**Kick-off: racing rearset for 250 to 300 cc sport motorcycles**

Club racers tell us that the standard footrests sit too low and too far forward. We will make a motorcycle rearset: left and right footrests with the gear lever and rear brake pedal. We expect to sell 300 pairs a year. Dealers show them on the counter, so each pair ships assembled on a small display stand.

**Position.** The standard footrest axis is 103 mm behind and 4 mm below the lower frame bolt. Move it 30 to 40 mm back and 20 to 30 mm up. For lean angle, nothing may stand out more than 95 mm beyond the levers.

**What stays on the motorcycle**
- Frame: two M8 threads a side, 22 mm deep, in one plane; the upper is 38 mm behind and 75 mm above the lower.
- Rear master cylinder: two tapped M6 lugs 49.7 mm apart, and an 8 x 16 clevis to DIN 71752.
- Brake light switch with an M12 body, pulled by a spring.
- Gearbox joint with a left-hand M6 thread. The line to it rises about 27 degrees towards the front.

**Loads and travel**
- Footrest: 1,500 N down at mid-length, with no permanent set.
- Gear lever: 300 N abuse at the toe. The gearbox needs 10 mm each way and up to 200 N; the toe should give no more than 40 mm and 100 N.
- Brake pedal: 400 N at the toe, and 10 mm at the clevis within 55 mm of toe travel.
- Heels must stay off the swingarm and master cylinder when pressed inward with 100 N.
- Both toe heights must be adjustable with hand tools.

**Other targets**
- Mass: at most 1.4 kg a pair, without the stand.
- Levers stay free with everything tight, with at most 0.5 mm end play and no greasing.
- Rain, sun, brake fluid, and storage at -20 °C.
- Stand base: at most 180 x 120 mm.
- Works cost: €300 a set, with tooling written off in the first year.

---

## What the rider's weight does

I measure positions from the lower frame bolt, rearward and up. The middle of the allowed window puts the peg axis at 138, 21 mm: 35 mm back and 25 mm up.

- **Peg:** the load acts 65.5 mm outboard of the peg's seat, so 1,500 N x 65.5 mm = 98 Nm.
- **Hanger, in its plane:** resolving 1,500 N along the lines to the two frame bolts gives about 2.5 kN tension above and 2.2 kN compression below. The 98 Nm of twist matters more.
- **Brake:** the toe arm is 139 mm and the clevis arm 35 mm, so 400 N becomes about 1.6 kN.
- **Shift:** the arms are 130 and 51 mm, so 300 N becomes 0.77 kN in the rod.

## Choosing the layout

| Question | Chosen | Alternative | Why it loses |
|---|---|---|---|
| Peg position | fixed | adjustable plates | a second plate and more bolts each side, against 1.4 kg |
| Peg length | 85 mm | 97 mm | with its cap it would stand 106.6 mm beyond the levers, against 95 mm |
| Hanger | open truss, 12 mm | solid plate | filling the window (about 1,500 mm²) adds some 50 g a side, most of the mass margin |
| Lever pivot | on the peg's journal | separate pivot bolt | another boss and bolt each side |
| Peg bolt | M10, class 10.9 | M8 | about 22 kN preload; the joint would open near 77 Nm |
| Hanger alloy | 7075-T6 | 6082-T6 | yields near 250 MPa; I estimate a peak of 310 MPa |
| Heel guards | aluminium | carbon laminate | moulds and hand lay-up for two shapes, against €300 |

The shared pivot has a price. It moves the boot 18 mm outboard, which is 27 of the 98 Nm.

## Holding the peg and freeing the lever

The peg's nose sits 5 mm deep in the hanger, and two flats stop it turning. An M10 bolt from inboard pulls its end face tight. At 70 Nm the preload is about 70 / (0.2 x 0.010) = 35 kN. With a section modulus to area ratio of 3.5 mm, the face starts to open at about 122 Nm. Bending at the nose is 98 Nm / 650 mm³ = 151 MPa.

The lever must not be clamped by that bolt. The journal is 23 mm long: 5 mm in the seat and 18 mm for a 1 mm shim, a 15.3 mm hub and a 1.5 mm bush flange. That leaves 0.2 mm of float. The bush ends 0.3 mm inside the hub, more than its 0.25 mm length tolerance. A PTFE-lined bush runs dry.

## Two levers, two ratios

The gearbox figures allow a shift ratio between 2 (200 N from 100 N) and 4 (40 mm for 10 mm). I take 2.6. The short arm points down, nearly square to the rod. The rod has right- and left-hand M6 threads, so turning it sets the toe height.

On the brake, a 25 mm clevis arm would need 56 mm at the toe for 10 mm of stroke, which is too much. With 35 mm it needs 40 mm. A steel stud carries the clevis inboard past the hanger. A stop screw in the right hanger's tail meets that stud and sets the pedal height. A tension spring between a bracket on the hanger and a tab on the pedal returns it. The bracket also holds the brake light switch, and the tab pulls the switch's spring.

## Keeping heels out

The left guard screws to two lugs on the hanger. The right one shares the master cylinder's screws: they pass through guard and hanger bosses and reach 10.7 mm into the cylinder's lugs.

## Making 300 sets

Forging dies for hangers and levers, at perhaps €15,000, would add €50 to every set in the first year. I mill them instead.

| Pieces | Material | Process | What it asks of the shape |
|---|---|---|---|
| Hangers, levers | 7075-T6 | milled from plate, tumbled, clear anodised | rounded inside corners, chamfered edges |
| Footpegs | 7075-T6 | turned, knurled, nose milled, anodised | a groove between the two knurled bands |
| Toe pegs | 7075-T6 | turned, anodised | core hole drilled right through, so the tap has room to run out |
| Peg caps | acetal | turned | lead-in on the stem |
| Toe sleeves | EPDM | compression moulded | parting along the axis, rounded ribs |
| Left guard | 7075-T6, black | milled from plate | edge radius for a stock cutter |
| Right guard | 7075-T6, black | laser cut, folded, drilled | 11 mm bend radius in 2.66 mm sheet |
| Clevis stud | 42CrMo4, zinc plated | turned, drilled | generous root radius on the pin |
| Shift rod, spacer | stainless 304 | turned from bar | thread run-outs on the rod |
| Spring tab, switch bracket | stainless 304 | laser cut, bent | holes clear of the bends |
| Pedal spring | stainless 304 | coiled | hooks that fit 2.5 mm webs |
| Stand | stainless 304 | cut plate, post and bar, welded | spigot and saddle to locate the joints |

The left guard's R4 rolled edge needs more depth than the sheet has, so that guard is milled and dearer. Screws, nuts, washers, lock washers, bushes, shims, rod end, split pin, shrink sleeves and rubber feet are bought.

## A stand that should not tip

A post carries a 66 mm cross bar, tapped at both ends for the lower frame bolts. The pair's weight hangs behind the post, so the middle of the base plate sits 54 mm behind it. What push on a lever or peg tips it has still to be worked out. The upper frame bolts travel in their holes, kept there by shrink sleeves.

## Order of assembly

1. Weld the stand and stick on its feet.
2. Press the bushes into the levers; fit the toe pegs with their sleeves. Add the stud and spring tab to the brake lever.
3. Press the caps into the pegs.
4. Bolt the right hanger to the stand. Slide lever and shim onto the peg, hook the tab under the hanger, and bolt the peg on.
5. Add the right guard, switch bracket, stop screw, spring, clevis washer and split pin.
6. Build the left side with its guard and rod, then bolt it to the stand.

## Check against the brief

| Target | Verdict |
|---|---|
| Peg position | met: 35 mm back (30 to 40), 25 mm up (20 to 30) |
| Fit to the motorcycle | met: frame bolts reach 19 of 22 mm; cylinder screws 49.7 mm apart; 7.9 mm clevis pin; 12.2 mm switch hole |
| At most 95 mm beyond the levers | met: 1.6 mm of bush flange and float, 85 mm of peg and 8 mm of cap make 94.6 mm |
| 1,500 N on a peg | to be tested; the joint opens at about 122 Nm against 98 Nm, which takes 28 of the 35 kN preload, so its scatter has to be measured |
| Shift effort and travel | met: 26 mm of 40; 200 N / 2.56 = 78 N square to the lever, about 90 N straight down at the stroke's end, of 100 |
| 300 N on the gear lever | to be tested |
| Brake travel | met: 10 mm at the clevis takes 40 mm at the toe, of 55 |
| 400 N on the brake | to be tested; I estimate 475 MPa at the stud's root, against a yield of 750; the stud's screwed foot, under 45 Nm, is yet to be calculated |
| 100 N on the guards | to be tested |
| Toe heights adjustable | met: threaded rod and stop screw |
| 1.4 kg | estimated at 1.25 kg; to be weighed |
| End play, no grease | met: 0.2 mm nominal; thin shims take up anything over 0.3 mm, against 0.5 mm |
| Weather and -20 °C | to be tested |
| Stand base | met: 152 x 95 mm, within 180 x 120 mm |
| €300 | not costed, so quotes must come before release; milling without dies, the folded right guard and bought standard parts serve it |

Weak spots, still open:
- At 1,500 N the peg joint opens if the load moves more than about 58 mm out from the peg's shoulder; it needs a thicker nose and journal, with a larger bush, unless the buyer rules such loads out.
- The frame bolts clamp only 4 mm of hanger, so each has a wedge lock washer pair; a vibration test must follow.
- A heel on a guard's tip stresses it far more than one at the rated point; I must work out that stress.
- EPDM stands brake fluid but swells in chain oil; if a soak loosens the sleeves, the rubber must change.
- On the stand the shift rod rests on the counter and stops the lever's down stroke at about 3 degrees. The brake's toe sleeve touches the counter at about 18 degrees. A taller post would free both, if the buyer wants full strokes. The right guard only hangs on its screws until the master cylinder is fitted. Two M6 nuts, not in the model yet, must secure it in transit.

design.py (build123d, millimetres) builds the pieces and their assembly, and ends with product, the parts list, where each made piece names the folder of its shop programs.

FILE: design.py
"""Fixed racing rearset pair on its display stand."""
from math import acos, atan2, degrees, radians, tan

from build123d import *


def along(start, end):
    """A place at start whose x axis points at end."""
    return Location(start, degrees(atan2(end.Y - start.Y, end.X - start.X)))


def circle(at, r):
    return at.X, at.Y, r


def on(side, at, out=0):
    """A place on one side: at in the hanger's sketch, out from its inboard face; z points outward."""
    return Plane((at.X, side * (BAR_L / 2 + out), BOLT_Z + at.Y), x_dir=(-side, 0, 0), z_dir=(0, side, 0)).location


def inboard(at, way, out=0):
    """A place on the right side whose z points inboard, and whose x points along way in the hanger's sketch."""
    return Plane(on(RIGHT, at, out).position, x_dir=(way.X, 0, way.Y), z_dir=(0, -1, 0)).location


# Plates are sketched as seen from the left (x rearward, y up), with z outward from their inboard face.
LEFT, RIGHT = -1, 1
EDGE = 0.7  # chamfer on milled outlines
M4_CLEAR, M6_CLOSE, M6_CLEAR, M8_CLEAR, M10_CLEAR = 4.5, 6.1, 6.6, 8.5, 10.5
WASHER_T, PEG_WASHER_T = 1.6, 2  # ISO 7089: M6 and M8, M10
LOCK_BORE, LOCK_D, LOCK_T = 8.7, 13.5, 2  # wedge lock washer pair M8, DIN 25201, under each frame bolt's head
PEG_LOAD, BRAKE_LOAD, SHIFT_LOAD, HEEL_LOAD = 1500, 400, 300, 100  # N, with the hangers bolted to the motorcycle

# Stand
FOOT_D, FOOT_H, FOOT_INSET = 16, 5, 14
BASE_L, BASE_W, BASE_T, BASE_R = 152, 95, 1.9, 10
BASE_X = 54  # its middle, behind the post
STAND_D = 12.7  # post and cross bar
POST_H, POST_COPE = 57, 4.5  # from the plate to the bar's axis; depth of the saddle
POST_SPIGOT_D, POST_SPIGOT_L, POST_HOLE_D = 7.5, 1.5, 8  # plug welded from below
BAR_L, BAR_THREAD_L = 66, 24
BASE_TOP = FOOT_H + BASE_T
BOLT_Z = BASE_TOP + POST_H

# Hangers, from the lower frame bolt
LOWER, UPPER, PEG = Vector(0, 0), Vector(38, 75), Vector(138, 21)
HANGER_T, BOSS_R, PEG_BOSS_R = 12, 10, 16
ARM_W, WEB_R, CROTCH_R = 16, 4, 5.5
STRUT_W, STRUT_OFFSET = 11, 24
CBORE_D, CBORE_DEPTH = 15, 8  # for M8 socket heads, ISO 4762
FLUTE_W, FLUTE_DEPTH, FLUTE_R = 9.5, 3, 3.97
RELIEF = [(0, 0, 20), (-23.5, 17, -7), (-26, 2.5, 7.5), (-26, -20, 7.5)]  # round the peg: room for the lever's hub, with a root of FLUTE_R
RELIEF_DEPTH, SEAT_DEPTH = 1, 5  # the seat takes the peg's nose
LOWER_ARM = along(LOWER, PEG) * Pos(0, ARM_W / 2 - BOSS_R)
UPPER_ARM = along(UPPER, PEG) * Pos(0, BOSS_R - ARM_W / 2)
FLUTES = [(LOWER_ARM * Pos(24, 0), 17.5), (LOWER_ARM * Pos(75, 0), 52), (UPPER_ARM * Pos(72, 1), 32)]  # middle, length
LUG_R, LUG_T, LUG_H = 7, 8, 19
LUGS = [(UPPER_ARM * Pos(s, LUG_H)).position for s in (26, 80.5)]
UPRIGHT_W, UPRIGHT_T, UPRIGHT_LEAN = 12, 7, 22
CYLINDER_BOSS_R, CYLINDER_BOSS_T = 7.5, 10
CYLINDER_SCREWS, UPRIGHT_L = [Vector(104.5, 119.5), Vector(125.5, 74.5)], [68, 40]  # clear for M6: the screws clamp guard and bosses to the master cylinder's tapped lugs
TAIL_L, TAIL_W, TAIL_DROP = 42, 7, 12  # behind the right peg; it carries the brake pedal's stop screw
ANCHOR = (UPPER_ARM * Pos(36.5, 1.5)).position  # the switch bracket's screw

# Pivot
BUSH_BORE, BUSH_OD, BUSH_L, BUSH_FLANGE_D, BUSH_FLANGE_T = 20, 23, 16.5, 30, 1.5  # wrapped bush, ISO 3547: housing H7, journal f7, length +-0.25
SHIM_D, SHIM_T = 28, 1  # DIN 988
END_FLOAT, JOURNAL_PLAY = 0.2, 0.04  # journal length and seat depth +-0.02, hub width +-0.05; thin shims take up any float over 0.3
NOSE_D, NOSE_W, NOSE_R, NOSE_PLAY = 19.5, 16, 3.5, 0.1  # two upright flats key the peg to the hanger
NOSE_L = SEAT_DEPTH + 0.3

# Levers, from the peg's axis; outlines are belts round circles (x, y, r), hollow where r is negative
HUB_R, HUB_T, LEVER_T = 15.5, 15.3, 8.3  # hub and flange together are longer than the longest bush, so the peg bolt never clamps it
SHIFT_RAMP, BRAKE_RAMP = (41, 25), (23, 7)  # the inboard face falls from the hub to the arms: at which radius it ends, and its blend
TIP_R, TIP_CSK_D = 8, 13.5  # for M6 countersunk heads, ISO 10642
SHIFT_TOE, SHIFT_EYE = Vector(-123.5, -42), Vector(-19.5, -47)
SHIFT_TOE_ARM = [(0, 7.5, 5), (-17, -23, 30), (-71, 24.5, -40), circle(SHIFT_TOE, TIP_R), (-74, 23, 60)]
SHIFT_EYE_ARM = [(-6, -4, 11), circle(SHIFT_EYE, 7)]
SHIFT_SLOTS = [[(-110, -39, 3.8), (-71.5, -28, 4.5)],
               [(-56.5, -25, 4.5), (-61, 1, 30), (-25.5, -7, 5), (-61, 1, -21)],
               [(-11, -21, 3.9), (-15, -32.5, 3.5)]]
BRAKE_TOE, BRAKE_STUD = Vector(-135, -34), Vector(35, 2)
BRAKE_ROOT, BRAKE_ROOT_R, STUD_ARM_R, STUD_BOSS_R = Vector(0, 1.5), 11.5, 14, 12
BRAKE_ARM = along(BRAKE_ROOT, BRAKE_TOE)
TAB_ALONG, TAB_PITCH = 40, 11  # two M4 threads on the arm's neutral axis
TAB_SCREWS = [(BRAKE_ARM * Pos(TAB_ALONG + s * TAB_PITCH / 2, 0)).position for s in (-1, 1)]
STUD_SEAT_D, STUD_SEAT_DEPTH, STUD_SEAT_MOUTH_D = 12, 4, 13  # H7; its chamfered mouth clears the root of the stud's spigot
LEVER_OUT = HANGER_T - RELIEF_DEPTH + SHIM_T + END_FLOAT / 2
LEVER_FACE = LEVER_OUT + HUB_T
ARM_BACK = LEVER_FACE - LEVER_T
SHIFT_SWING, BRAKE_SWING = 15, 20
SHIFT_FREE = 38  # how far the lever lifts with no gearbox on the rod

# Footpeg, from its shoulder
PEG_OUT = LEVER_FACE + BUSH_FLANGE_T + END_FLOAT / 2
JOURNAL_L = PEG_OUT - (HANGER_T - RELIEF_DEPTH - SEAT_DEPTH)
PEG_L, PEG_D, PEG_CORE_D = 85, 23, 21
FLANGE_D, FLANGE_T, CONE_TOP = 31, 2.5, 7
KNURLS = [(15, 44.5), (53.5, 84)]  # diamond knurled bands
KNURL_STARTS, KNURL_LEAD, KNURL_DEPTH = 40, 90, 0.8  # crossed V grooves; the lathe cuts them, the bands are drawn plain
PEG_THREAD_L = 25
CAP_D, CAP_H = 21, 8
CAP_SEAT_D, CAP_SEAT_DEPTH, CAP_PILOT_D, CAP_MOUTH_D = 9, 21, 8.5, 10  # reamed H7; its mouth is what is left of the 60 degree centre
CAP_PILOT_DEPTH, CAP_MOUTH_DEPTH = CAP_SEAT_DEPTH + 1, CAP_MOUTH_D / 2 / tan(radians(30))
CAP_STEM_L, CAP_GRIP, CAP_LEAD_L = 20, 0.09, 1.5  # the stem is pressed in, and stays tight in frost

# Toe peg
TOE_L, TOE_D, TOE_FLANGE_D, TOE_FLANGE_T, TOE_BORE = 43.5, 10, 14, 3, 5
TOE_THREAD_L = 15
SLEEVE_L, SLEEVE_END_D, SLEEVE_MID_D = TOE_L - TOE_FLANGE_T, 16.5, 20
SLEEVE_RIBS, SLEEVE_GROOVE_R, SLEEVE_GRIP = 9, 0.7, 0.4

# Shift rod and rod end (ISO 12240-4 series K, M6)
ROD_D, ROD_L, ROD_THREAD_L, ROD_ENGAGED = 6.35, 195, 22, 11
ROD_DROP = 9.1  # its front end lies on the table
ROD_SWING = [-215, 4.5]  # from the footpeg round to the toe sleeve
EYE_D, EYE_W, BALL_D, BALL_W, BALL_TILT = 20, 6.75, 12.7, 9, 13
SHANK_L, SHANK_D, SHANK_AF, SHANK_HEX_L, SHANK_THREAD_L = 30, 10, 11, 5, 14
SPACER_D, SPACER_BORE, SPACER_L = 9, 6.2, 3
NUT_H = 5.2  # ISO 4032, M6
FRONT_NUT = 16  # thread left free for the gearbox joint
SHRINK_WALL, SHRINK_TAIL = 0.5, 7  # black sleeves that guard the threads in transit
FRAME_BOLT_L, BOLT_PROUD, BOLT_SLEEVE_L = 25, 6, 14  # the upper bolts stand out; their sleeves are wider than the holes and keep them in

# Clevis stud, from the brake lever's inboard face; its pin takes the motorcycle's clevis, 8 x 16 to DIN 71752, and a washer, which until then lies at the shoulder
STUD_SPIGOT_D, STUD_SPIGOT_L = STUD_SEAT_D - 0.03, 3.5
STUD_SCREW_L, STUD_THREAD_L = 16, 14  # the core hole ends well short of the pin's root
STUD_FOOT_D, STUD_FOOT_L, STUD_FLATS = 18, 6, 16
STUD_D, STUD_PIN_D, CLEVIS_Z, CLEVIS_W = 14, 7.9, 20, 16
STUD_ROOT_R = 1.5  # the pin's root; with the shoulder it keeps the clevis clear of the hanger
STUD_SHOULDER = CLEVIS_Z - STUD_ROOT_R
STUD_HOLE_D, STUD_HOLE_Z, STUD_L = 2, CLEVIS_Z + CLEVIS_W + WASHER_T + 1.4, 42
STOP = PEG + (BRAKE_STUD.X, -TAIL_DROP - TAIL_W / 2)  # under the tail: an M5 screw and its lock nut set the pedal's height
STOP_SCREW_L, STOP_NUT_H = 20, 4.7

# Spring tab and switch bracket: x points away from the switch, z inboard
HOOK_HOLE_D, HOOK_WEB = 4.5, 2.5  # the pedal spring's hooks lie round these webs
SPRING_WIRE, SPRING_D, SPRING_COILS, SPRING_IN = 1.6, 11, 22, 10  # returns the pedal, SPRING_IN inboard of the hanger
SPRING_FREE = (SPRING_COILS + 1) * SPRING_WIRE + 2 * (SPRING_D - 2 * SPRING_WIRE)
TAB_T, TAB_W, TAB_END_W, TAB_CORNER_R, TAB_TAPER = 2.28, 21, 10, 3, (7, 24)
TAB_TOP, TAB_UNDER, TAB_REACH = -6, 11, 38  # it passes under the hanger
TAB_LIP, TAB_HOLE_X, TAB_HOLE_D = -1, 3, 2.5  # the upturned lip takes the brake light switch's spring
TAB_AT = PEG + (BRAKE_ARM * Pos(TAB_ALONG, 0)).position
TAB = inboard(TAB_AT, Plane(BRAKE_ARM).y_dir, ARM_BACK)
TAB_HOOK = Vector(TAB_UNDER + TAB_T, (TAB_END_W - HOOK_WEB) / 2, ARM_BACK + SPRING_IN)
BRACKET_T, BRACKET_W, BRACKET_EAR = 1.9, 13, 9
SWITCH_HOLE_D, SWITCH_RING_R, SWITCH_IN = 12.2, 10, 25  # for the M12 body of the motorcycle's brake light switch
BRACKET = inboard(ANCHOR, TAB_AT - ANCHOR)
BRACKET_HOOK = Vector(BRACKET_EAR, (BRACKET_W - HOOK_WEB) / 2, SPRING_IN)
SPRING_TOP, SPRING_FOOT = (BRACKET * Pos(BRACKET_HOOK)).position, (TAB * Pos(TAB_HOOK)).position
SPRING_L = (SPRING_FOOT - SPRING_TOP).length

# Heel guards, in the hangers' coordinates
EAR_R, EAR_T, GUARD_ROLL, DISH_R, RECESS_DEPTH = 8, 3, 4, 7.5, 1.5  # left
GUARD_H = EAR_T + GUARD_ROLL
HOLLOW_DEPTH, HOLLOW_RIM, HOLLOW_R = 3, 4, 2.286  # in its inboard face
SHEET_T, CREASE_R = 2.66, 11  # right: stock sheet, bent at four thicknesses
LEFT_HEEL, RIGHT_HEEL = Vector(138, 92), Vector(160, 105)  # where the boots press
LEFT_TIP, RIGHT_TIP = (200.5, 121.5, 10), (215.5, 128.5, 8)
BLADE = [(139, 57.5, -10), (151, 79, 14), (76, 194, 150), LEFT_TIP, (204, -169.5, 300), (93, 85, 25), (74.5, 93.5, 5)]
LEFT_GUARD = [circle(LUGS[0], EAR_R), (79, 67, -6), (104, 54, -6), circle(LUGS[1], EAR_R), *BLADE]
PAN = [circle(LUGS[0], -DISH_R), (83.5, 77.5, 5), (109, 64.5, 5), circle(LUGS[1], -DISH_R), (126, 66.5, 5), *BLADE]
RECESS = [(92, 90.5, 5), (119, 76.5, 5), (138, 59, -20), (149, 84, 5), (178.5, 110.5, 5), (163.5, 14, 100)]
HOLLOW = [(84, 96, 9), (88, 84, 8), (114, 71, 8), *BLADE[:-2]]
RIGHT_GUARD = [circle(CYLINDER_SCREWS[0], EAR_R), (97, 79, -19.5), circle(CYLINDER_SCREWS[1], EAR_R),
               (147, 59, -15.5), (166.5, 82.5, 13), RIGHT_TIP, (195, 101.5, 40), (119, 164, -38.5)]  # its lower lobe is deep enough to fold
JOGGLE, JOGGLE_ANGLE, JOGGLE_L, JOGGLE_H = Vector(133.5, 78.5), 25, 9, 1.5  # wide enough for the brake
FOLD, FOLD_ANGLE, FOLD_DOWN = Vector(181, 94), -57, 20

ON_BASE = (Align.CENTER, Align.CENTER, Align.MIN)
FROM_END = (Align.MIN, Align.CENTER)
HANGING = (Align.CENTER, Align.CENTER, Align.MAX)


def belt(circles, inset=0):
    """The face inside a belt that runs anticlockwise round circles (x, y, r)."""
    with BuildSketch() as face:
        with BuildLine():
            runs = []
            for (x0, y0, r0), (x1, y1, r1) in zip(circles, circles[1:] + circles[:1]):
                span = Vector(x1 - x0, y1 - y0)
                out = span.normalized().rotate(Axis.Z, -degrees(acos((r0 - r1) / span.length)))
                runs.append(Line(Vector(x0, y0) + out * (r0 - inset), Vector(x1, y1) + out * (r1 - inset)))
            for before, after in zip(runs, runs[1:] + runs[:1]):
                TangentArc(before @ 1, after @ 0, tangent=before % 1)
        make_face()
    return face.sketch


def corners(sketch):
    """The vertices at which an outline has a kink."""
    def kinked(vertex):
        a, b = [e % end for e in sketch.edges() for end in (0, 1) if (e @ end - Vector(vertex)).length < 1e-4]
        return a.cross(b).length > 0.02
    return [v for v in sketch.vertices() if kinked(v)]


def rim(part, end):
    """The edges of the lowest (0) or highest (-1) flat faces."""
    return part.faces().filter_by(Plane.XY).group_by(Axis.Z)[end].edges()


def turned(profile):
    """A piece turned about z from its profile [(r, z), ...]."""
    with BuildPart() as piece:
        with BuildSketch(Plane.XZ):
            Polygon(*profile, align=None)
        revolve(axis=Axis.Z)
    return piece.part


def drilled(d, depth):
    """A blind hole down from z = 0, with the drill's point."""
    return turned([(0, 0), (0, -depth - d / 2 * tan(radians(20))), (d / 2, -depth), (d / 2, 0)])


def tapped(d, pitch, length):
    """A blind thread down from z = 0; the core hole runs three pitches further."""
    return drilled(d - pitch, length + 3 * pitch) + turned([(0, 0), (0, -length), (d / 2, -length), (d / 2, 0)])


def strip(points, t, r, width):
    """Sheet bent to an inner radius r; its middle runs through points (x, z)."""
    with BuildPart() as sheet:
        with BuildSketch(Plane.XZ):
            with BuildLine():
                FilletPolyline(points, radius=r + t / 2)
            trace(line_width=t)
        extrude(amount=width / 2, both=True)
    return sheet.part


def truss_outline(side):
    with BuildSketch() as truss:
        for arm, start in ((LOWER_ARM, LOWER), (UPPER_ARM, UPPER)):
            with Locations(arm):
                Rectangle((PEG - start).length, ARM_W, align=FROM_END)
        with Locations(along(LOWER, UPPER) * Pos(ARM_W, -STRUT_OFFSET)):
            Rectangle(UPPER.length - ARM_W, STRUT_W, align=FROM_END)
        with Locations(LOWER, UPPER):
            Circle(BOSS_R)
        with Locations(PEG):
            Circle(PEG_BOSS_R)
        if side == RIGHT:
            with Locations(PEG + (0, -TAIL_DROP)):
                RectangleRounded(TAIL_L, TAIL_W, 2, align=FROM_END)
        fillet(truss.face().inner_wires()[0].vertices().sort_by(Axis.X)[-1], CROTCH_R)
        fillet(corners(truss), WEB_R)
    return truss.sketch


def nose_outline(play=0):
    with BuildSketch() as nose:
        Circle((NOSE_D - play) / 2)
        Rectangle(NOSE_W - play, 2 * NOSE_D, mode=Mode.INTERSECT)
        fillet(corners(nose), NOSE_R)
    return nose.sketch


def flute_outline(length):
    with BuildSketch() as flute:
        SlotCenterToCenter(length, FLUTE_W)
    return flute.sketch


def pocket(outline, depth, root_r):
    """What a round-nosed cutter takes out, down from z = 0."""
    with BuildPart() as cut:
        extrude(Pos(0, 0, -depth) * outline, depth + root_r)
        fillet(rim(cut, 0), root_r)
    return cut.part


def hanger(side, posts, post_t):
    """The truss with thinner posts on it."""
    truss = truss_outline(side)
    with BuildPart() as body:
        with BuildSketch() as outline:
            add([truss, posts])
            fillet(corners(outline), WEB_R)
        extrude(amount=post_t)
        chamfer(rim(body, 0), EDGE)
        with BuildPart() as full_depth:
            extrude(Pos(0, 0, post_t) * truss, HANGER_T - post_t)
            chamfer(rim(full_depth, -1), EDGE)
        with Locations((0, 0, HANGER_T)):
            add(pocket(Pos(PEG) * belt(RELIEF), RELIEF_DEPTH, FLUTE_R), mode=Mode.SUBTRACT)
            for place, length in FLUTES:
                add(place * pocket(flute_outline(length), FLUTE_DEPTH, FLUTE_R), mode=Mode.SUBTRACT)
        with Locations(LOWER + (0, 0, HANGER_T), UPPER + (0, 0, HANGER_T)):
            CounterBoreHole(M8_CLEAR / 2, CBORE_D / 2, CBORE_DEPTH)
        extrude(Pos(PEG + (0, 0, HANGER_T)) * nose_outline(), -RELIEF_DEPTH - SEAT_DEPTH, mode=Mode.SUBTRACT)
        with Locations(PEG):
            Hole(M10_CLEAR / 2)
    return body.part


def make_left_hanger():
    with BuildSketch() as lugs:
        with Locations([Location(at, UPPER_ARM.orientation.Z - 90) for at in LUGS]):
            Circle(LUG_R)
            Rectangle(LUG_H, 2 * LUG_R, align=FROM_END)
    with BuildPart() as body:
        add(hanger(LEFT, lugs.sketch, LUG_T))
        with Locations(LUGS):
            Hole(6 / 2)
    return body.part


def make_right_hanger():
    with BuildSketch() as posts:
        for at, length in zip(CYLINDER_SCREWS, UPRIGHT_L):
            with Locations(Location(at, -90 - UPRIGHT_LEAN)):
                Circle(CYLINDER_BOSS_R)
                Rectangle(length, UPRIGHT_W, align=FROM_END)
    with BuildPart() as body:
        add(hanger(RIGHT, posts.sketch, UPRIGHT_T))
        with Locations([Location(at + (0, 0, UPRIGHT_T), -90 - UPRIGHT_LEAN) for at in CYLINDER_SCREWS]):
            Cylinder(CYLINDER_BOSS_R, CYLINDER_BOSS_T - UPRIGHT_T, align=ON_BASE)
        with Locations(CYLINDER_SCREWS):
            Hole(M6_CLEAR / 2)
        with Locations(ANCHOR):
            Hole(6 / 2)
        with Locations(Plane(STOP + (0, 0, HANGER_T / 2), z_dir=(0, -1, 0))):
            Hole(5 / 2, TAIL_W + 1)
        mirror(about=Plane.YZ, mode=Mode.REPLACE)
    return body.part


def ramp_section(end, blend):
    """What is cut from a lever's inboard face, as radius and z."""
    far, low = 1.2 * BRAKE_TOE.length, HUB_T - LEVER_T
    with BuildSketch() as section:
        Polygon((HUB_R, 0), (HUB_R, -1), (far, -1), (far, low), (end, low), align=None)
        fillet(section.vertices().sort_by_distance((end, low))[0], blend)
    return section.sketch


def lever(arms, ramp, toe, slots=()):
    """A hub with arms that taper on the inboard side; the toe peg is screwed on at toe."""
    with BuildPart() as body:
        with BuildSketch() as outline:
            Circle(HUB_R)
            add([belt(arm) for arm in arms])
            fillet(corners(outline), WEB_R)
            for slot in slots:
                add(belt(slot), mode=Mode.SUBTRACT)
        extrude(amount=HUB_T)
        chamfer(rim(body, -1), EDGE)
        with BuildSketch(Plane.YZ):
            add(ramp_section(*ramp))
        revolve(axis=Axis.Z, mode=Mode.SUBTRACT)
        with Locations((0, 0, HUB_T)):
            CounterSinkHole(BUSH_OD / 2, BUSH_OD / 2 + BUSH_FLANGE_T, counter_sink_angle=90)
        with Locations(Plane(toe + (0, 0, HUB_T - LEVER_T), z_dir=(0, 0, -1))):
            CounterSinkHole(M6_CLEAR / 2, TIP_CSK_D / 2, counter_sink_angle=90)
    return body.part


def make_shift_lever():
    with BuildPart() as body:
        add(lever([SHIFT_TOE_ARM, SHIFT_EYE_ARM], SHIFT_RAMP, SHIFT_TOE, SHIFT_SLOTS))
        with Locations(SHIFT_EYE):
            Hole(M6_CLOSE / 2)
    return body.part


def make_brake_lever():
    arms = [[circle(BRAKE_ROOT, BRAKE_ROOT_R), circle(BRAKE_TOE, TIP_R)], [(0, 0, STUD_ARM_R), circle(BRAKE_STUD, STUD_BOSS_R)]]
    with BuildPart() as body:
        add(lever(arms, BRAKE_RAMP, BRAKE_TOE))
        with Locations(Plane(BRAKE_STUD + (0, 0, HUB_T - LEVER_T), z_dir=(0, 0, -1))):
            CounterBoreHole(M8_CLEAR / 2, STUD_SEAT_D / 2, STUD_SEAT_DEPTH)
            CounterSinkHole(STUD_SEAT_D / 2, STUD_SEAT_MOUTH_D / 2, STUD_SEAT_DEPTH, counter_sink_angle=90)
        with Locations(TAB_SCREWS):
            Hole(4 / 2)
        mirror(about=Plane.YZ, mode=Mode.REPLACE)
    return body.part


def peg_profile():
    journal, core, band = (BUSH_BORE - JOURNAL_PLAY) / 2, PEG_CORE_D / 2, PEG_D / 2
    step = band - core
    bands = [p for a, b in KNURLS for p in ((core, a - step), (band, a), (band, b), (core, b + step))]
    return [(journal, -JOURNAL_L), (journal, 0), (FLANGE_D / 2, 0), (FLANGE_D / 2, FLANGE_T),
            (core, CONE_TOP), *bands[:-1], (band - (PEG_L - KNURLS[-1][1]), PEG_L)]

def make_footpeg():
    with BuildPart() as peg:
        add(turned([(0, -JOURNAL_L), *peg_profile(), (0, PEG_L)]))
        with BuildSketch(Plane.XY.offset(-JOURNAL_L)):
            Circle(BUSH_BORE)
            add(nose_outline(NOSE_PLAY), mode=Mode.SUBTRACT)
        extrude(amount=NOSE_L, mode=Mode.SUBTRACT)
        add(Pos(0, 0, -JOURNAL_L) * Rot(180, 0, 0) * tapped(10, 1.5, PEG_THREAD_L), mode=Mode.SUBTRACT)
        with Locations((0, 0, PEG_L)):
            add(drilled(CAP_PILOT_D, CAP_PILOT_DEPTH), mode=Mode.SUBTRACT)
            CounterSinkHole(CAP_SEAT_D / 2, CAP_MOUTH_D / 2, CAP_SEAT_DEPTH, counter_sink_angle=60)
    return peg.part


def cap_stem_profile():
    """From its tip: a lead-in of 20 degrees, then the press fit."""
    r = (CAP_SEAT_D + CAP_GRIP) / 2
    return [(r - CAP_LEAD_L * tan(radians(20)), -CAP_STEM_L), (r, CAP_LEAD_L - CAP_STEM_L), (r, 0)]


def make_peg_cap():
    with BuildPart() as cap:
        with BuildSketch(Plane.XZ):
            with BuildLine():
                Polyline((0, CAP_H), (0, -CAP_STEM_L), *cap_stem_profile(), (CAP_D / 2, 0))
                TangentArc((0, CAP_H), (CAP_D / 2, 0), tangent=(1, 0))
            make_face()
        revolve(axis=Axis.Z)
    return cap.part


def make_toe_peg():
    with BuildPart() as toe:
        Cylinder(TOE_D / 2, SLEEVE_L, align=ON_BASE)
        with Locations((0, 0, SLEEVE_L)):
            Cylinder(TOE_FLANGE_D / 2, TOE_FLANGE_T, align=ON_BASE)
        Hole(TOE_BORE / 2)
        chamfer(rim(toe, -1), EDGE)
        Cylinder(6 / 2, TOE_THREAD_L, align=ON_BASE, mode=Mode.SUBTRACT)
    return toe.part


def sleeve_barrel():
    with BuildPart() as barrel:
        with BuildSketch(Plane.XZ) as section:
            with BuildLine():
                crown = ThreePointArc((SLEEVE_END_D / 2, 0), (SLEEVE_MID_D / 2, SLEEVE_L / 2), (SLEEVE_END_D / 2, SLEEVE_L))
                Polyline(crown @ 1, (0, SLEEVE_L), (0, 0), crown @ 0)
            make_face()
            fillet(section.vertices().group_by(Axis.X)[-1], 1.2)
            with Locations([crown @ (k / SLEEVE_RIBS) for k in range(1, SLEEVE_RIBS)]):
                Circle(SLEEVE_GROOVE_R, mode=Mode.SUBTRACT)
        revolve(axis=Axis.Z)
    return barrel.part


def make_toe_sleeve():
    with BuildPart() as sleeve:
        add(sleeve_barrel())
        Hole((TOE_D - SLEEVE_GRIP) / 2)
    return sleeve.part


def rod_end_profile():
    """One end of the shift rod, from its tip."""
    return [(2.3, 0), (3, 0.7), (3, ROD_THREAD_L), (ROD_D / 2, ROD_THREAD_L + 0.5)]


def make_shift_rod():
    end = rod_end_profile()
    return turned([(0, 0), *end, *[(r, ROD_L - z) for r, z in reversed(end)], (0, ROD_L)])


def make_clevis_stud():
    with BuildPart() as stud:
        with BuildSketch():
            Circle(STUD_FOOT_D / 2)
            Rectangle(STUD_FLATS, 2 * STUD_FOOT_D, mode=Mode.INTERSECT)
        extrude(amount=STUD_FOOT_L)
        Cylinder(STUD_SPIGOT_D / 2, STUD_SPIGOT_L, align=HANGING)
        Cylinder(STUD_D / 2, STUD_SHOULDER, align=ON_BASE)
        Cylinder(STUD_PIN_D / 2, STUD_L, align=ON_BASE)
        fillet(stud.edges().filter_by(GeomType.CIRCLE).sort_by_distance((0, 0, STUD_SHOULDER))[0], STUD_ROOT_R)
        chamfer(rim(stud, 0) + rim(stud, -1), EDGE)
        add(Pos(0, 0, -STUD_SPIGOT_L) * Rot(180, 0, 0) * tapped(8, 1.25, STUD_THREAD_L), mode=Mode.SUBTRACT)
        with Locations(Plane.XZ * Pos(0, STUD_HOLE_Z)):
            Hole(STUD_HOLE_D / 2)
    return stud.part


def hook_hole(hook):
    """The middle of the hole beside the web at hook."""
    return hook - (0, (HOOK_WEB + HOOK_HOLE_D) / 2, 0)


def make_spring_tab():
    """Screwed to the brake lever at z = 0, it reaches under the hanger and turns up."""
    half, under, reach = TAB_T / 2, TAB_UNDER + TAB_T / 2, TAB_REACH + TAB_T / 2
    edge = [(TAB_W / 2, 0), (TAB_W / 2, TAB_TAPER[0]), (TAB_END_W / 2, TAB_TAPER[1]), (TAB_END_W / 2, TAB_REACH + TAB_T)]
    with BuildPart() as tab:
        add(strip([(TAB_TOP, half), (under, half), (under, reach), (TAB_LIP, reach)], TAB_T, TAB_T, TAB_W))
        with BuildSketch(Plane.YZ):
            Polygon(*edge, *[(-y, z) for y, z in reversed(edge)], align=None)
        extrude(amount=2 * under, both=True, mode=Mode.INTERSECT)
        fillet([e for end in tab.edges().filter_by(Axis.Z).group_by(Axis.X)[:2] for e in end], TAB_CORNER_R)
        with Locations((0, TAB_PITCH / 2), (0, -TAB_PITCH / 2)):
            Hole(M4_CLEAR / 2, 2 * TAB_T)
        with Locations((TAB_HOLE_X, 0, reach)):
            Hole(TAB_HOLE_D / 2, TAB_T)
        with Locations(Plane(hook_hole(TAB_HOOK), z_dir=(1, 0, 0))):
            Hole(HOOK_HOLE_D / 2)
    return tab.part


def make_switch_bracket():
    """Screwed to the right hanger at the origin; its ear holds the switch and the pedal spring."""
    half, ear = BRACKET_T / 2, Plane.YZ.offset(BRACKET_EAR)
    with BuildPart() as bracket:
        add(strip([(0, half), (BRACKET_EAR + half, half), (BRACKET_EAR + half, SWITCH_IN)], BRACKET_T, BRACKET_T, BRACKET_W))
        Cylinder(BRACKET_W / 2, BRACKET_T, align=ON_BASE)
        Hole(M6_CLEAR / 2)
        with Locations(ear * Pos(0, SWITCH_IN)):
            Cylinder(SWITCH_RING_R, BRACKET_T, align=ON_BASE)
            Hole(SWITCH_HOLE_D / 2)
        with Locations(Plane(hook_hole(BRACKET_HOOK), z_dir=ear.z_dir)):
            Hole(HOOK_HOLE_D / 2)
    return bracket.part


def make_left_guard():
    with BuildPart() as guard:
        extrude(belt(PAN), GUARD_H)
        fillet(rim(guard, -1), GUARD_ROLL)
        extrude(belt(LEFT_GUARD), EAR_T)
        loft([Pos(0, 0, GUARD_H - RECESS_DEPTH) * belt(RECESS, RECESS_DEPTH), Pos(0, 0, GUARD_H + 1) * belt(RECESS, -1)], mode=Mode.SUBTRACT)
        add(pocket(belt(HOLLOW, HOLLOW_RIM), HOLLOW_DEPTH, HOLLOW_R).mirror(Plane.XY), mode=Mode.SUBTRACT)
        with Locations(LUGS):
            Hole(M6_CLEAR / 2)
    return guard.part


def make_right_guard():
    """Flat at the screws, joggled outward, and with its lower edge folded in."""
    far, lead = 150, CREASE_R / 4  # lead: where the joggled sheet ends, before the fold
    joggle = Location(JOGGLE + (0, 0, SHEET_T / 2), JOGGLE_ANGLE)
    fold = Location(FOLD + (0, 0, SHEET_T / 2 + JOGGLE_H), FOLD_ANGLE)
    flange, mitre = fold * Rot(0, FOLD_DOWN, 0), Plane(fold * Rot(0, 90 + FOLD_DOWN / 2, 0))
    blank = extrude(belt(RIGHT_GUARD), 30, both=True)
    outline = split(blank, mitre, Keep.BOTTOM) + split(flange * fold.inverse() * blank, mitre, Keep.TOP)
    with BuildPart() as guard:
        add(joggle * strip([(-far, 0), (0, 0), (JOGGLE_L, JOGGLE_H), (far, JOGGLE_H)], SHEET_T, CREASE_R, 2 * far))
        add(outline, mode=Mode.INTERSECT)
        split(bisect_by=Plane(fold * Plane.YZ.offset(-lead).location), keep=Keep.BOTTOM)
        add(fold * strip([(-lead, 0), (0, 0), (far, -far * tan(radians(FOLD_DOWN)))], SHEET_T, CREASE_R, 2 * far) & outline)
        with Locations(CYLINDER_SCREWS):
            Hole(M6_CLEAR / 2)
        mirror(about=Plane.YZ, mode=Mode.REPLACE)
    return guard.part


def make_base():
    with BuildPart() as base:
        with BuildSketch():
            with Locations((BASE_X, 0)):
                RectangleRounded(BASE_L, BASE_W, BASE_R)
            Circle(POST_HOLE_D / 2, mode=Mode.SUBTRACT)
        extrude(amount=BASE_T)
    return base.part


def make_post():
    with BuildPart() as post:
        Cylinder(STAND_D / 2, POST_H - STAND_D / 2 + POST_COPE, align=ON_BASE)
        Cylinder(POST_SPIGOT_D / 2, POST_SPIGOT_L, align=HANGING)
        with Locations(Plane.XZ * Pos(0, POST_H)):
            Hole(STAND_D / 2)
    return post.part


def make_cross_bar():
    with BuildPart() as bar:
        Cylinder(STAND_D / 2, BAR_L)
        for turn in (0, 180):
            add(Rot(turn, 0, 0) * Pos(0, 0, BAR_L / 2) * tapped(8, 1.25, BAR_THREAD_L), mode=Mode.SUBTRACT)
    return bar.part


def make_ring(bore, outside, length):
    with BuildPart() as ring:
        Cylinder(outside / 2, length, align=ON_BASE)
        Hole(bore / 2)
    return ring.part


def make_pedal_spring():
    # a tension spring, hooked into the switch bracket and the tab, drawn as its envelope
    return make_ring(SPRING_D - 2 * SPRING_WIRE, SPRING_D, SPRING_L)


def make_spacer():
    return make_ring(SPACER_BORE, SPACER_D, SPACER_L)


# Bought parts
def screw(head, d, length, key, depth):
    """A hexagon socket screw from the profile of its head."""
    with BuildPart() as body:
        add(turned([(0, -length), (d / 2 - 0.6, -length), (d / 2, 0.6 - length), *head, (0, head[-1][1])]))
        with BuildSketch(Plane.XY.offset(head[-1][1])):
            RegularPolygon(key / 2, 6, major_radius=False)
        extrude(amount=-depth, mode=Mode.SUBTRACT)
    return body.part


def make_cap_screw(d, length):
    r, key = {5: (4.25, 4), 8: (6.5, 6), 10: (8, 8)}[d]
    return screw([(d / 2, 0), (r, 0), (r, 0.9 * d), (r - 0.09 * d, d)], d, length, key, 0.55 * d)


def make_countersunk_screw(length):
    return screw([(3, -3.72), (6.72, 0)], 6, length, 4, 2.5)


def make_button_screw(d, length):
    head_d, height, key = {4: (7.6, 2.2, 2.5), 6: (10.5, 3.3, 4), 8: (14, 4.4, 5)}[d]
    with BuildPart() as body:
        add(screw([(d / 2, 0), (head_d / 2, 0), (head_d / 2, height)], d, length, key, 0.65 * height))
        with BuildSketch(Plane.XZ):
            with BuildLine():
                dome = RadiusArc((head_d / 2, 0.15 * height), (0.6 * key, height), -0.55 * head_d)
                Polyline(dome @ 1, (head_d, 2 * height), dome @ 0)
            make_face()
        revolve(axis=Axis.Z, mode=Mode.SUBTRACT)
    return body.part


def hexagon(across, height):
    with BuildPart() as body:
        with BuildSketch():
            RegularPolygon(across / 2, 6, major_radius=False)
        extrude(amount=height)
        r = across / 2
        add(turned([(0, 0), (r, 0), (r + 2, 1.15), (r + 2, height - 1.15), (r, height), (0, height)]), mode=Mode.INTERSECT)
    return body.part


def make_nut(d=6, height=NUT_H, nylon=False):
    with BuildPart() as nut:
        add(hexagon({5: 8, 6: 10}[d], height))
        if nylon:
            with Locations((0, 0, height)):
                Cone(4.7, 4, 1.8, align=ON_BASE)
        Hole(d / 2)
    return nut.part


def make_bush():
    bore, seat, flange, end = BUSH_BORE / 2, BUSH_OD / 2, BUSH_FLANGE_D / 2, BUSH_FLANGE_T - BUSH_L
    return turned([(bore, end), (seat - 0.2, end), (seat, end + 0.6), (seat, 0), (flange, 0), (flange, BUSH_FLANGE_T),
                   (bore + 0.8, BUSH_FLANGE_T), (bore, BUSH_FLANGE_T - 0.8)])


def make_rod_end_body():
    """The ball's bore runs along z, the shank along -x."""
    with BuildPart() as body:
        extrude(belt([(0, 0, EYE_D / 2), (-0.45 * EYE_D, 0, SHANK_D / 2 - 0.5)]), EYE_W / 2, both=True)
        chamfer(rim(body, 0) + rim(body, -1), 0.6)
        shank = Plane.YZ.offset(-SHANK_L).location
        neck = SHANK_L - EYE_D / 2
        add(shank * turned([(0, 0), (SHANK_D / 2, 0), (SHANK_D / 2, neck - 3), (EYE_W / 2 - 0.4, neck), (0, neck)]))
        add(shank * hexagon(SHANK_AF, SHANK_HEX_L))
        with Locations(shank):
            Cylinder(6 / 2, SHANK_THREAD_L, align=ON_BASE, mode=Mode.SUBTRACT)
        with Locations((0, 0, EYE_W / 2), (0, 0, -EYE_W / 2)):
            Cylinder(0.39 * EYE_D, 1, mode=Mode.SUBTRACT)
        Sphere(BALL_D / 2 + 0.03, mode=Mode.SUBTRACT)
    return body.part


def make_rod_end_ball():
    with BuildPart() as ball:
        Sphere(BALL_D / 2)
        Box(BALL_D, BALL_D, BALL_W, mode=Mode.INTERSECT)
        Hole(6 / 2)
    return ball.part


def make_rod_sleeve():
    """Shrunk over the rod's front thread, and narrower beyond its tip at z = 0."""
    inside = [(3, -FRONT_NUT), (3, 0), (2.3, 1.5), (2.3, SHRINK_TAIL)]
    return turned(inside + [(r + SHRINK_WALL, z) for r, z in reversed(inside)])


def make_split_pin():
    """Its legs pass along y through a stud on the z axis, and are bent apart below it."""
    wire, clear = 0.9, STUD_PIN_D / 2
    x = wire / 2 + 0.02
    with BuildPart() as pin:
        with BuildLine() as path:
            half = [(x + 3, -clear - 3.5), (x, -clear - 0.4), (x, clear), (2.9, clear + 8)]
            FilletPolyline(*half, *[(-u, v) for u, v in reversed(half)], radius=2)
        with BuildSketch(Plane(path.line @ 0, z_dir=path.line % 0)):
            Circle(wire / 2)
        sweep()
    return pin.part


def make_foot():
    return turned([(0, -FOOT_H), (0.42 * FOOT_D, -FOOT_H), (FOOT_D / 2, 0), (0, 0)])


if __name__ == "__main__":
    SIDES, INWARD = (LEFT, RIGHT), Rot(180, 0, 0)
    TOES = ((LEFT, PEG + SHIFT_TOE), (RIGHT, PEG + BRAKE_TOE))
    GUARD_SCREWS = [on(LEFT, at, LUG_T + EAR_T) for at in LUGS] + [on(RIGHT, at, CYLINDER_BOSS_T + SHEET_T) for at in CYLINDER_SCREWS]
    EYE = on(LEFT, PEG + SHIFT_EYE, LEVER_FACE + SPACER_L + BALL_W / 2) * Rot(0, 0, ROD_DROP)
    ROD = EYE * Pos(ROD_ENGAGED - SHANK_L, 0) * Rot(0, -90, 0)
    STUD = on(RIGHT, PEG + BRAKE_STUD, ARM_BACK) * INWARD * Rot(0, 0, 155)
    LIFT, ON_BRACKET = Pos(0, 0, WASHER_T), BRACKET * Pos(0, 0, BRACKET_T)
    UNDER_TAIL = on(RIGHT, STOP, HANGER_T / 2) * Rot(90, 0, 0)
    STOP_REACH = (PEG + BRAKE_STUD - STOP).Y - STUD_D / 2
    foot, footpeg, cap, bush, toe_peg, sleeve = make_foot(), make_footpeg(), make_peg_cap(), make_bush(), make_toe_peg(), make_toe_sleeve()
    frame_bolt, peg_bolt, toe_screw = make_cap_screw(8, FRAME_BOLT_L), make_cap_screw(10, 30), make_countersunk_screw(20)
    short_screw, long_screw, tab_screw = make_button_screw(6, 12), make_button_screw(6, 25), make_button_screw(4, 10)
    washer, peg_washer, shim = make_ring(6.4, 12, WASHER_T), make_ring(10.5, 20, PEG_WASHER_T), make_ring(BUSH_BORE, SHIM_D, SHIM_T)
    bolt_sleeve, lock_washer = make_ring(8, 8 + 2 * SHRINK_WALL, BOLT_SLEEVE_L), make_ring(LOCK_BORE, LOCK_D, LOCK_T)
    assembly = Compound(children=[
        Pos(0, 0, FOOT_H) * make_base(),  # Base-1
        Pos(0, 0, BASE_TOP) * make_post(),  # Post-1
        on(LEFT, LOWER, -BAR_L / 2) * make_cross_bar(),  # Cross bar-1
        *[Pos(BASE_X, 0, FOOT_H) * place * foot for place in GridLocations(BASE_L - 2 * FOOT_INSET, BASE_W - 2 * FOOT_INSET, 2, 2)],  # Foot
        on(LEFT, LOWER) * make_left_hanger(),  # Left hanger-1
        on(RIGHT, LOWER) * make_right_hanger(),  # Right hanger-1
        *[on(s, at, HANGER_T - CBORE_DEPTH) * lock_washer for at in (LOWER, UPPER) for s in SIDES],  # Wedge lock washer
        *[on(s, LOWER, HANGER_T - CBORE_DEPTH + LOCK_T) * frame_bolt for s in SIDES],  # Lower bolt
        *[on(s, UPPER, HANGER_T - CBORE_DEPTH + BOLT_PROUD) * frame_bolt for s in SIDES],  # Upper bolt
        *[on(s, UPPER) * INWARD * bolt_sleeve for s in SIDES],  # Bolt sleeve
        *[on(s, PEG, PEG_OUT) * footpeg for s in SIDES],  # Footpeg
        *[on(s, PEG, PEG_OUT + PEG_L) * cap for s in SIDES],  # Peg cap
        *[on(s, PEG) * INWARD * peg_washer for s in SIDES],  # Peg washer
        *[on(s, PEG, -PEG_WASHER_T) * INWARD * peg_bolt for s in SIDES],  # Peg bolt
        *[on(s, PEG, HANGER_T - RELIEF_DEPTH) * shim for s in SIDES],  # Shim
        *[on(s, PEG, LEVER_FACE) * bush for s in SIDES],  # Bush
        on(LEFT, PEG, LEVER_OUT) * make_shift_lever(),  # Shift lever-1
        on(RIGHT, PEG, LEVER_OUT) * make_brake_lever(),  # Brake lever-1
        *[on(s, at, LEVER_FACE) * toe_peg for s, at in TOES],  # Toe peg
        *[on(s, at, LEVER_FACE) * sleeve for s, at in TOES],  # Toe sleeve
        *[on(s, at, ARM_BACK) * INWARD * toe_screw for s, at in TOES],  # Toe screw
        on(LEFT, LOWER, LUG_T) * make_left_guard(),  # Left guard-1
        on(RIGHT, LOWER, CYLINDER_BOSS_T) * make_right_guard(),  # Right guard-1
        *[place * washer for place in GUARD_SCREWS],  # Washer
        *[place * LIFT * short_screw for place in GUARD_SCREWS[:2]],  # Guard screw
        *[place * LIFT * long_screw for place in GUARD_SCREWS[2:]],  # Cylinder screw
        BRACKET * make_switch_bracket(),  # Switch bracket-1
        ON_BRACKET * washer,  # Washer-5
        ON_BRACKET * LIFT * short_screw,  # Anchor screw-1
        Plane(SPRING_TOP, x_dir=(0, 1, 0), z_dir=SPRING_FOOT - SPRING_TOP).location * make_pedal_spring(),  # Pedal spring-1

        UNDER_TAIL * Pos(0, 0, STOP_SCREW_L - STOP_REACH) * make_cap_screw(5, STOP_SCREW_L),  # Stop screw-1
        UNDER_TAIL * make_nut(5, STOP_NUT_H),  # Stop nut-1
        on(LEFT, PEG + SHIFT_EYE, LEVER_FACE) * make_spacer(),  # Spacer-1
        EYE * make_rod_end_ball(),  # Rod end ball-1
        EYE * make_rod_end_body(),  # Rod end body-1
        EYE * Pos(0, 0, BALL_W / 2) * make_button_screw(6, 30),  # Rod end screw-1
        on(LEFT, PEG + SHIFT_EYE, ARM_BACK) * INWARD * washer,  # Washer-6
        on(LEFT, PEG + SHIFT_EYE, ARM_BACK) * INWARD * LIFT * make_nut(nylon=True),  # Rod end nut-1
        ROD * make_shift_rod(),  # Shift rod-1
        ROD * Pos(0, 0, ROD_ENGAGED) * make_nut(),  # Lock nut-1
        ROD * Pos(0, 0, ROD_L - FRONT_NUT - NUT_H) * make_nut(),  # Left-hand lock nut-1
        ROD * Pos(0, 0, ROD_L) * make_rod_sleeve(),  # Rod sleeve-1
        STUD * make_clevis_stud(),  # Clevis stud-1
        STUD * Pos(0, 0, CLEVIS_Z) * make_ring(8.4, 16, WASHER_T),  # Clevis washer-1
        STUD * Pos(0, 0, STUD_HOLE_Z) * make_split_pin(),  # Split pin-1
        on(RIGHT, PEG + BRAKE_STUD, LEVER_FACE) * make_button_screw(8, STUD_SCREW_L),  # Stud screw-1
        TAB * make_spring_tab(),  # Spring tab-1
        *[TAB * Pos(0, s * TAB_PITCH / 2, TAB_T) * tab_screw for s in (-1, 1)],  # Tab screw
    ])

    ALUMINIUM = {"material": "aluminium 7075-T6", "finish": "aluminium"}
    STAINLESS = {"material": "stainless steel 304", "finish": "stainless steel"}
    GUARD = {**ALUMINIUM, "finish": "black anodised"}
    made = {"Left hanger": ALUMINIUM, "Right hanger": ALUMINIUM, "Shift lever": ALUMINIUM, "Brake lever": ALUMINIUM,
            "Footpeg": ALUMINIUM, "Toe peg": ALUMINIUM, "Left guard": GUARD, "Right guard": GUARD,
            "Peg cap": {"material": "acetal (POM)", "finish": "black plastic"},
            "Toe sleeve": {"material": "rubber EPDM", "finish": "black rubber"},
            "Clevis stud": {"material": "alloy steel 42CrMo4", "finish": "zinc steel"},
            "Shift rod": STAINLESS, "Spacer": STAINLESS, "Spring tab": STAINLESS, "Switch bracket": STAINLESS, "Pedal spring": STAINLESS,
            "Base": STAINLESS, "Post": STAINLESS, "Cross bar": STAINLESS}
    standard = {"Lower bolt": f"ISO4762 M8x{FRAME_BOLT_L}", "Upper bolt": f"ISO4762 M8x{FRAME_BOLT_L}", "Peg bolt": "ISO4762 M10x30",
                "Peg washer": "ISO7089 M10", "Clevis washer": "ISO7089 M8", "Washer": "ISO7089 M6",
                "Toe screw": "ISO10642 M6x20", "Guard screw": "ISO7380 M6x12", "Anchor screw": "ISO7380 M6x12", "Cylinder screw": "ISO7380 M6x25",
                "Rod end screw": "ISO7380 M6x30", "Stud screw": f"ISO7380 M8x{STUD_SCREW_L}", "Tab screw": "ISO7380 M4x10", "Stop screw": f"ISO4762 M5x{STOP_SCREW_L}",
                "Rod end nut": "ISO7040 M6", "Lock nut": "ISO4032 M6", "Stop nut": "ISO4032 M5"}
    ROD_END = "female rod end M6, right-hand, ISO 12240-4 K, bore 6, 11.8 kN"
    SHRINK = {"material": "rubber", "finish": "black rubber", "grams": 0.3}

    def thread(male, pitch, start, end, d=6, **more):
        return {"male": male, "d": d, "pitch": pitch, "from": start, "to": end, **more}

    pieces = {
        **{name: {"folder": name.lower().replace(" ", "_"), **kind} for name, kind in made.items()},
        **{name: {"bought": size, "material": "stainless steel A2", "finish": "stainless steel"} for name, size in standard.items()},
        "Left-hand lock nut": {"bought": "hexagon nut M6 left-hand, stainless A2", **STAINLESS, "grams": 2.4, "threads": [thread(False, 1, [0, 0, 0], [0, 0, NUT_H], hand="left")]},
        "Rod end body": {"bought": ROD_END, "material": "zinc steel", "finish": "zinc steel", "grams": 20, "threads": [thread(False, 1, [-SHANK_L, 0, 0], [SHANK_THREAD_L - SHANK_L, 0, 0])]},
        "Rod end ball": {"bought": ROD_END, "material": "bearing steel", "finish": "chrome", "grams": 5},
        "Bush": {"bought": "flanged composite bush 20 x 23 x 16.5, flange 30", "material": "mild steel strip with sintered bronze and PTFE lining", "finish": "tin-plated steel", "grams": 16},
        "Shim": {"bought": "shim ring 20 x 28 x 1, stainless, DIN 988", **STAINLESS, "grams": 2.4},
        "Wedge lock washer": {"bought": f"wedge lock washer pair M8, {LOCK_BORE} x {LOCK_D} x {LOCK_T}, stainless A4, DIN 25201", "material": "stainless steel 316", "finish": "stainless steel", "grams": 1.2},
        "Split pin": {"bought": "split pin 2 x 12 with a pear eye, stainless A2", **STAINLESS, "grams": 0.3},
        "Bolt sleeve": {"bought": f"heat-shrink sleeve 8 x {BOLT_SLEEVE_L}", **SHRINK},
        "Rod sleeve": {"bought": f"heat-shrink sleeve 6 x {FRONT_NUT + SHRINK_TAIL}", **SHRINK},
        "Foot": {"bought": f"FOOT {FOOT_D}x{FOOT_H}"},
    }
    for name in ("Peg bolt", "Stud screw"):  # 70 Nm and 25 Nm
        pieces[name].update(material="zinc-plated steel, class 10.9", finish="zinc steel")
    pieces["Peg washer"].update(material="zinc-plated steel, 300 HV", finish="zinc steel")
    pieces["Upper bolt"]["hosted"] = True  # it goes into the motorcycle's frame
    pieces["Cylinder screw"]["hosted"] = True  # it goes into the motorcycle's master cylinder, with threadlocker
    pieces["Footpeg"]["threads"] = [thread(False, 1.5, [0, 0, -JOURNAL_L], [0, 0, PEG_THREAD_L - JOURNAL_L], 10)]
    pieces["Shift rod"]["threads"] = [thread(True, 1, [0, 0, 0], [0, 0, ROD_THREAD_L]), thread(True, 1, [0, 0, ROD_L], [0, 0, ROD_L - ROD_THREAD_L], hand="left")]

    def put(*copies, way, travel=60):
        return {"put": list(copies), "from": list(way), "travel": travel}

    def toe_and_bush(n, lever_name, out):
        return [{"put": [lever_name]}, put(f"Bush-{n}", way=out),
                {"group": f"toe {n}", "steps": [{"put": [f"Toe peg-{n}"]}, put(f"Toe sleeve-{n}", way=-out)]},
                put(f"@toe {n}", way=out), put(f"Toe screw-{n}", way=-out)]

    def pivot(n, out, path):
        return [{"group": f"peg {n}", "steps": [{"put": [f"Footpeg-{n}"]}, put(f"Peg cap-{n}", way=out), put(f"@lever {n}", way=-out), put(f"Shim-{n}", way=-out)]},
                {"put": [f"@peg {n}"], "path": path}, put(f"Peg washer-{n}", way=-out, travel=10), put(f"Peg bolt-{n}", way=-out, travel=32),
                put(f"Wedge lock washer-{n + 2}", way=out), put(f"Upper bolt-{n}", way=out), put(f"Bolt sleeve-{n}", way=-out, travel=20)]

    TO_LEFT, TO_RIGHT, UP = Vector(0, -1, 0), Vector(0, 1, 0), Vector(0, 0, 1)
    FORWARD = Plane(ROD).z_dir
    TAB_FIRST = [TO_RIGHT * 16, Vector(14, 0, 0), UP * -14, TO_RIGHT * 60]  # the tab's lip hooks in under the hanger
    THREADLOCKED = [("Stud screw-1", "Clevis stud-1"), ("Anchor screw-1", "Right hanger-1"), *[pair for n in (1, 2) for pair in (
        (f"Peg bolt-{n}", f"Footpeg-{n}"), (f"Toe screw-{n}", f"Toe peg-{n}"), (f"Tab screw-{n}", "Brake lever-1"),
        (f"Guard screw-{n}", "Left hanger-1"))]]
    AT_REST = {"shift": 0, "rod.turn": 0, "brake": 0}
    TOE_UP, TOE_DOWN = {"shift": -SHIFT_SWING, "rod.turn": -16.3}, {"shift": 3.4, "rod.turn": 3.8}  # the rod lies on the table and cuts the down stroke short
    product = {
        "name": "Fixed racing rearset pair", "yearly": 300, "part_of": "motorcycle", "pieces": pieces,
        "bodies": {
            "frame": ["Base-1"],
            "shift lever": ["Shift lever-1", "Bush-1", "Toe peg-1", "Toe sleeve-1", "Toe screw-1", "Spacer-1", "Rod end ball-1", "Rod end screw-1", "Washer-6", "Rod end nut-1"],
            "rod": ["Rod end body-1", "Shift rod-1", "Lock nut-1", "Left-hand lock nut-1", "Rod sleeve-1"],
            "brake lever": ["Brake lever-1", "Bush-2", "Toe peg-2", "Toe sleeve-2", "Toe screw-2", "Clevis stud-1", "Stud screw-1", "Clevis washer-1", "Split pin-1",
                            "Spring tab-1", "Tab screw-1", "Tab screw-2"]},
        "joins": [
            ["Post-1", "Base-1", "weld"], ["Cross bar-1", "Post-1", "weld"],  # TIG
            *[[f"Foot-{n}", "Base-1", "glue"] for n in range(1, 5)],
            ["Bush-1", "Shift lever-1", "press"], ["Bush-2", "Brake lever-1", "press"],  # sold oversize for the H7 seat, drawn at size
            *[[f"Toe sleeve-{n}", f"Toe peg-{n}", "press"] for n in (1, 2)],
            *[[f"Peg cap-{n}", f"Footpeg-{n}", "press"] for n in (1, 2)],
            *[[screw_name, into, "glue"] for screw_name, into in THREADLOCKED],  # medium-strength threadlocker
            # the sleeves are shrunk on, and pulled off before fitting
            ["Bolt sleeve-1", "Upper bolt-1", "press"], ["Bolt sleeve-2", "Upper bolt-2", "press"], ["Rod sleeve-1", "Shift rod-1", "press"]],
        "joints": [
            # the gearbox centres the lever and stops it at SHIFT_SWING each way
            {"name": "shift", "type": "hinge", "on": "frame", "moves": "shift lever", "at": on(LEFT, PEG, LEVER_FACE).position, "axis": TO_LEFT,
             "range": [-SHIFT_FREE, SHIFT_SWING], "holds_by": "hand", "lifted": True},
            # on the motorcycle the rod is fitted above the toe peg, 36 degrees higher, and the gearbox arm carries its front end
            {"name": "rod", "type": "ball", "on": "shift lever", "moves": "rod", "at": EYE.position, "axis": TO_RIGHT,
             "range": {"turn": ROD_SWING, "tilt": [-BALL_TILT, BALL_TILT], "lean": [-BALL_TILT, BALL_TILT]}, "holds_by": "hand", "lifted": True},
            # the master cylinder ends the stroke; on the stand the toe peg meets the table just before
            {"name": "brake", "type": "hinge", "on": "frame", "moves": "brake lever", "at": on(RIGHT, PEG, LEVER_FACE).position, "axis": TO_LEFT,
             "range": [0, BRAKE_SWING], "lifted": True}],
        "stops": [{"joint": "brake", "at": 0, "between": ["Clevis stud-1", "Stop screw-1"]}],
        "springs": [{"copy": "Pedal spring-1", "from": ["frame", SPRING_TOP], "to": ["brake lever", SPRING_FOOT]}],
        "order": [
            {"put": ["Base-1"]}, put("Post-1", way=UP), put("Cross bar-1", way=UP), put(*[f"Foot-{n}" for n in range(1, 5)], way=-UP),
            {"group": "lever 1", "steps": toe_and_bush(1, "Shift lever-1", TO_LEFT)},
            {"group": "lever 2", "steps": [
                *toe_and_bush(2, "Brake lever-1", TO_RIGHT), put("Clevis stud-1", way=TO_LEFT), put("Stud screw-1", way=TO_RIGHT),
                put("Spring tab-1", way=TO_LEFT), put("Tab screw-1", "Tab screw-2", way=TO_LEFT, travel=12)]},
            {"group": "rod", "steps": [
                {"put": ["Shift rod-1"]}, put("Lock nut-1", way=-FORWARD), put("Left-hand lock nut-1", way=FORWARD),
                put("Rod end body-1", "Rod end ball-1", way=-FORWARD), put("Rod sleeve-1", way=FORWARD)]},
            put("Right hanger-1", way=TO_RIGHT), put("Wedge lock washer-2", way=TO_RIGHT), put("Lower bolt-2", way=TO_RIGHT), *pivot(2, TO_RIGHT, TAB_FIRST),
            put("Right guard-1", way=TO_RIGHT), put("Washer-3", "Washer-4", way=TO_RIGHT), put("Cylinder screw-1", "Cylinder screw-2", way=TO_RIGHT),
            put("Switch bracket-1", way=TO_LEFT), put("Washer-5", way=TO_LEFT), put("Anchor screw-1", way=TO_LEFT),
            {"group": "stop", "steps": [{"put": ["Stop screw-1"]}, put("Stop nut-1", way=UP)]}, put("@stop", way=-UP, travel=20),
            put("Pedal spring-1", way=TO_LEFT), put("Clevis washer-1", way=TO_LEFT),
            {"put": ["Split pin-1"], "in_place": "opened"},  # pushed through, then its legs are spread
            {"group": "left side", "steps": [
                {"put": ["Left hanger-1"]}, *pivot(1, TO_LEFT, [TO_LEFT * 60]), put("Left guard-1", way=TO_LEFT), put("Washer-1", "Washer-2", way=TO_LEFT),
                put("Guard screw-1", "Guard screw-2", way=TO_LEFT), put("Spacer-1", way=TO_LEFT), put("@rod", way=TO_LEFT),
                put("Rod end screw-1", way=TO_LEFT), put("Washer-6", way=TO_RIGHT), put("Rod end nut-1", way=TO_RIGHT)]},
            put("@left side", way=TO_LEFT), put("Wedge lock washer-1", way=TO_LEFT), put("Lower bolt-1", way=TO_LEFT)],
        "spec": {"loads": [
            *[{"on": f"Footpeg-{n}", "newtons": PEG_LOAD, "way": -UP, "at": on(s, PEG, PEG_OUT + PEG_L / 2).position} for n, s in enumerate(SIDES, 1)],
            {"joint": "brake", "newtons": BRAKE_LOAD}, {"joint": "shift", "newtons": SHIFT_LOAD},
            {"on": "Left guard-1", "newtons": HEEL_LOAD, "way": TO_RIGHT, "at": on(LEFT, LEFT_HEEL, LUG_T + GUARD_H - RECESS_DEPTH).position},
            {"on": "Right guard-1", "newtons": HEEL_LOAD, "way": TO_LEFT, "at": on(RIGHT, RIGHT_HEEL, CYLINDER_BOSS_T + JOGGLE_H + SHEET_T).position}]},
        "show": [{"move": TOE_UP, "seconds": 0.9}, {"move": AT_REST, "seconds": 0.7}, {"move": TOE_DOWN, "seconds": 0.4}, {"move": AT_REST, "seconds": 0.4},
                 {"move": {"brake": 16}, "seconds": 1.2}, {"move": AT_REST, "seconds": 0.8},
                 {"move": {**TOE_UP, "brake": 12}, "seconds": 0.9}, {"move": AT_REST, "seconds": 0.7}],
    }
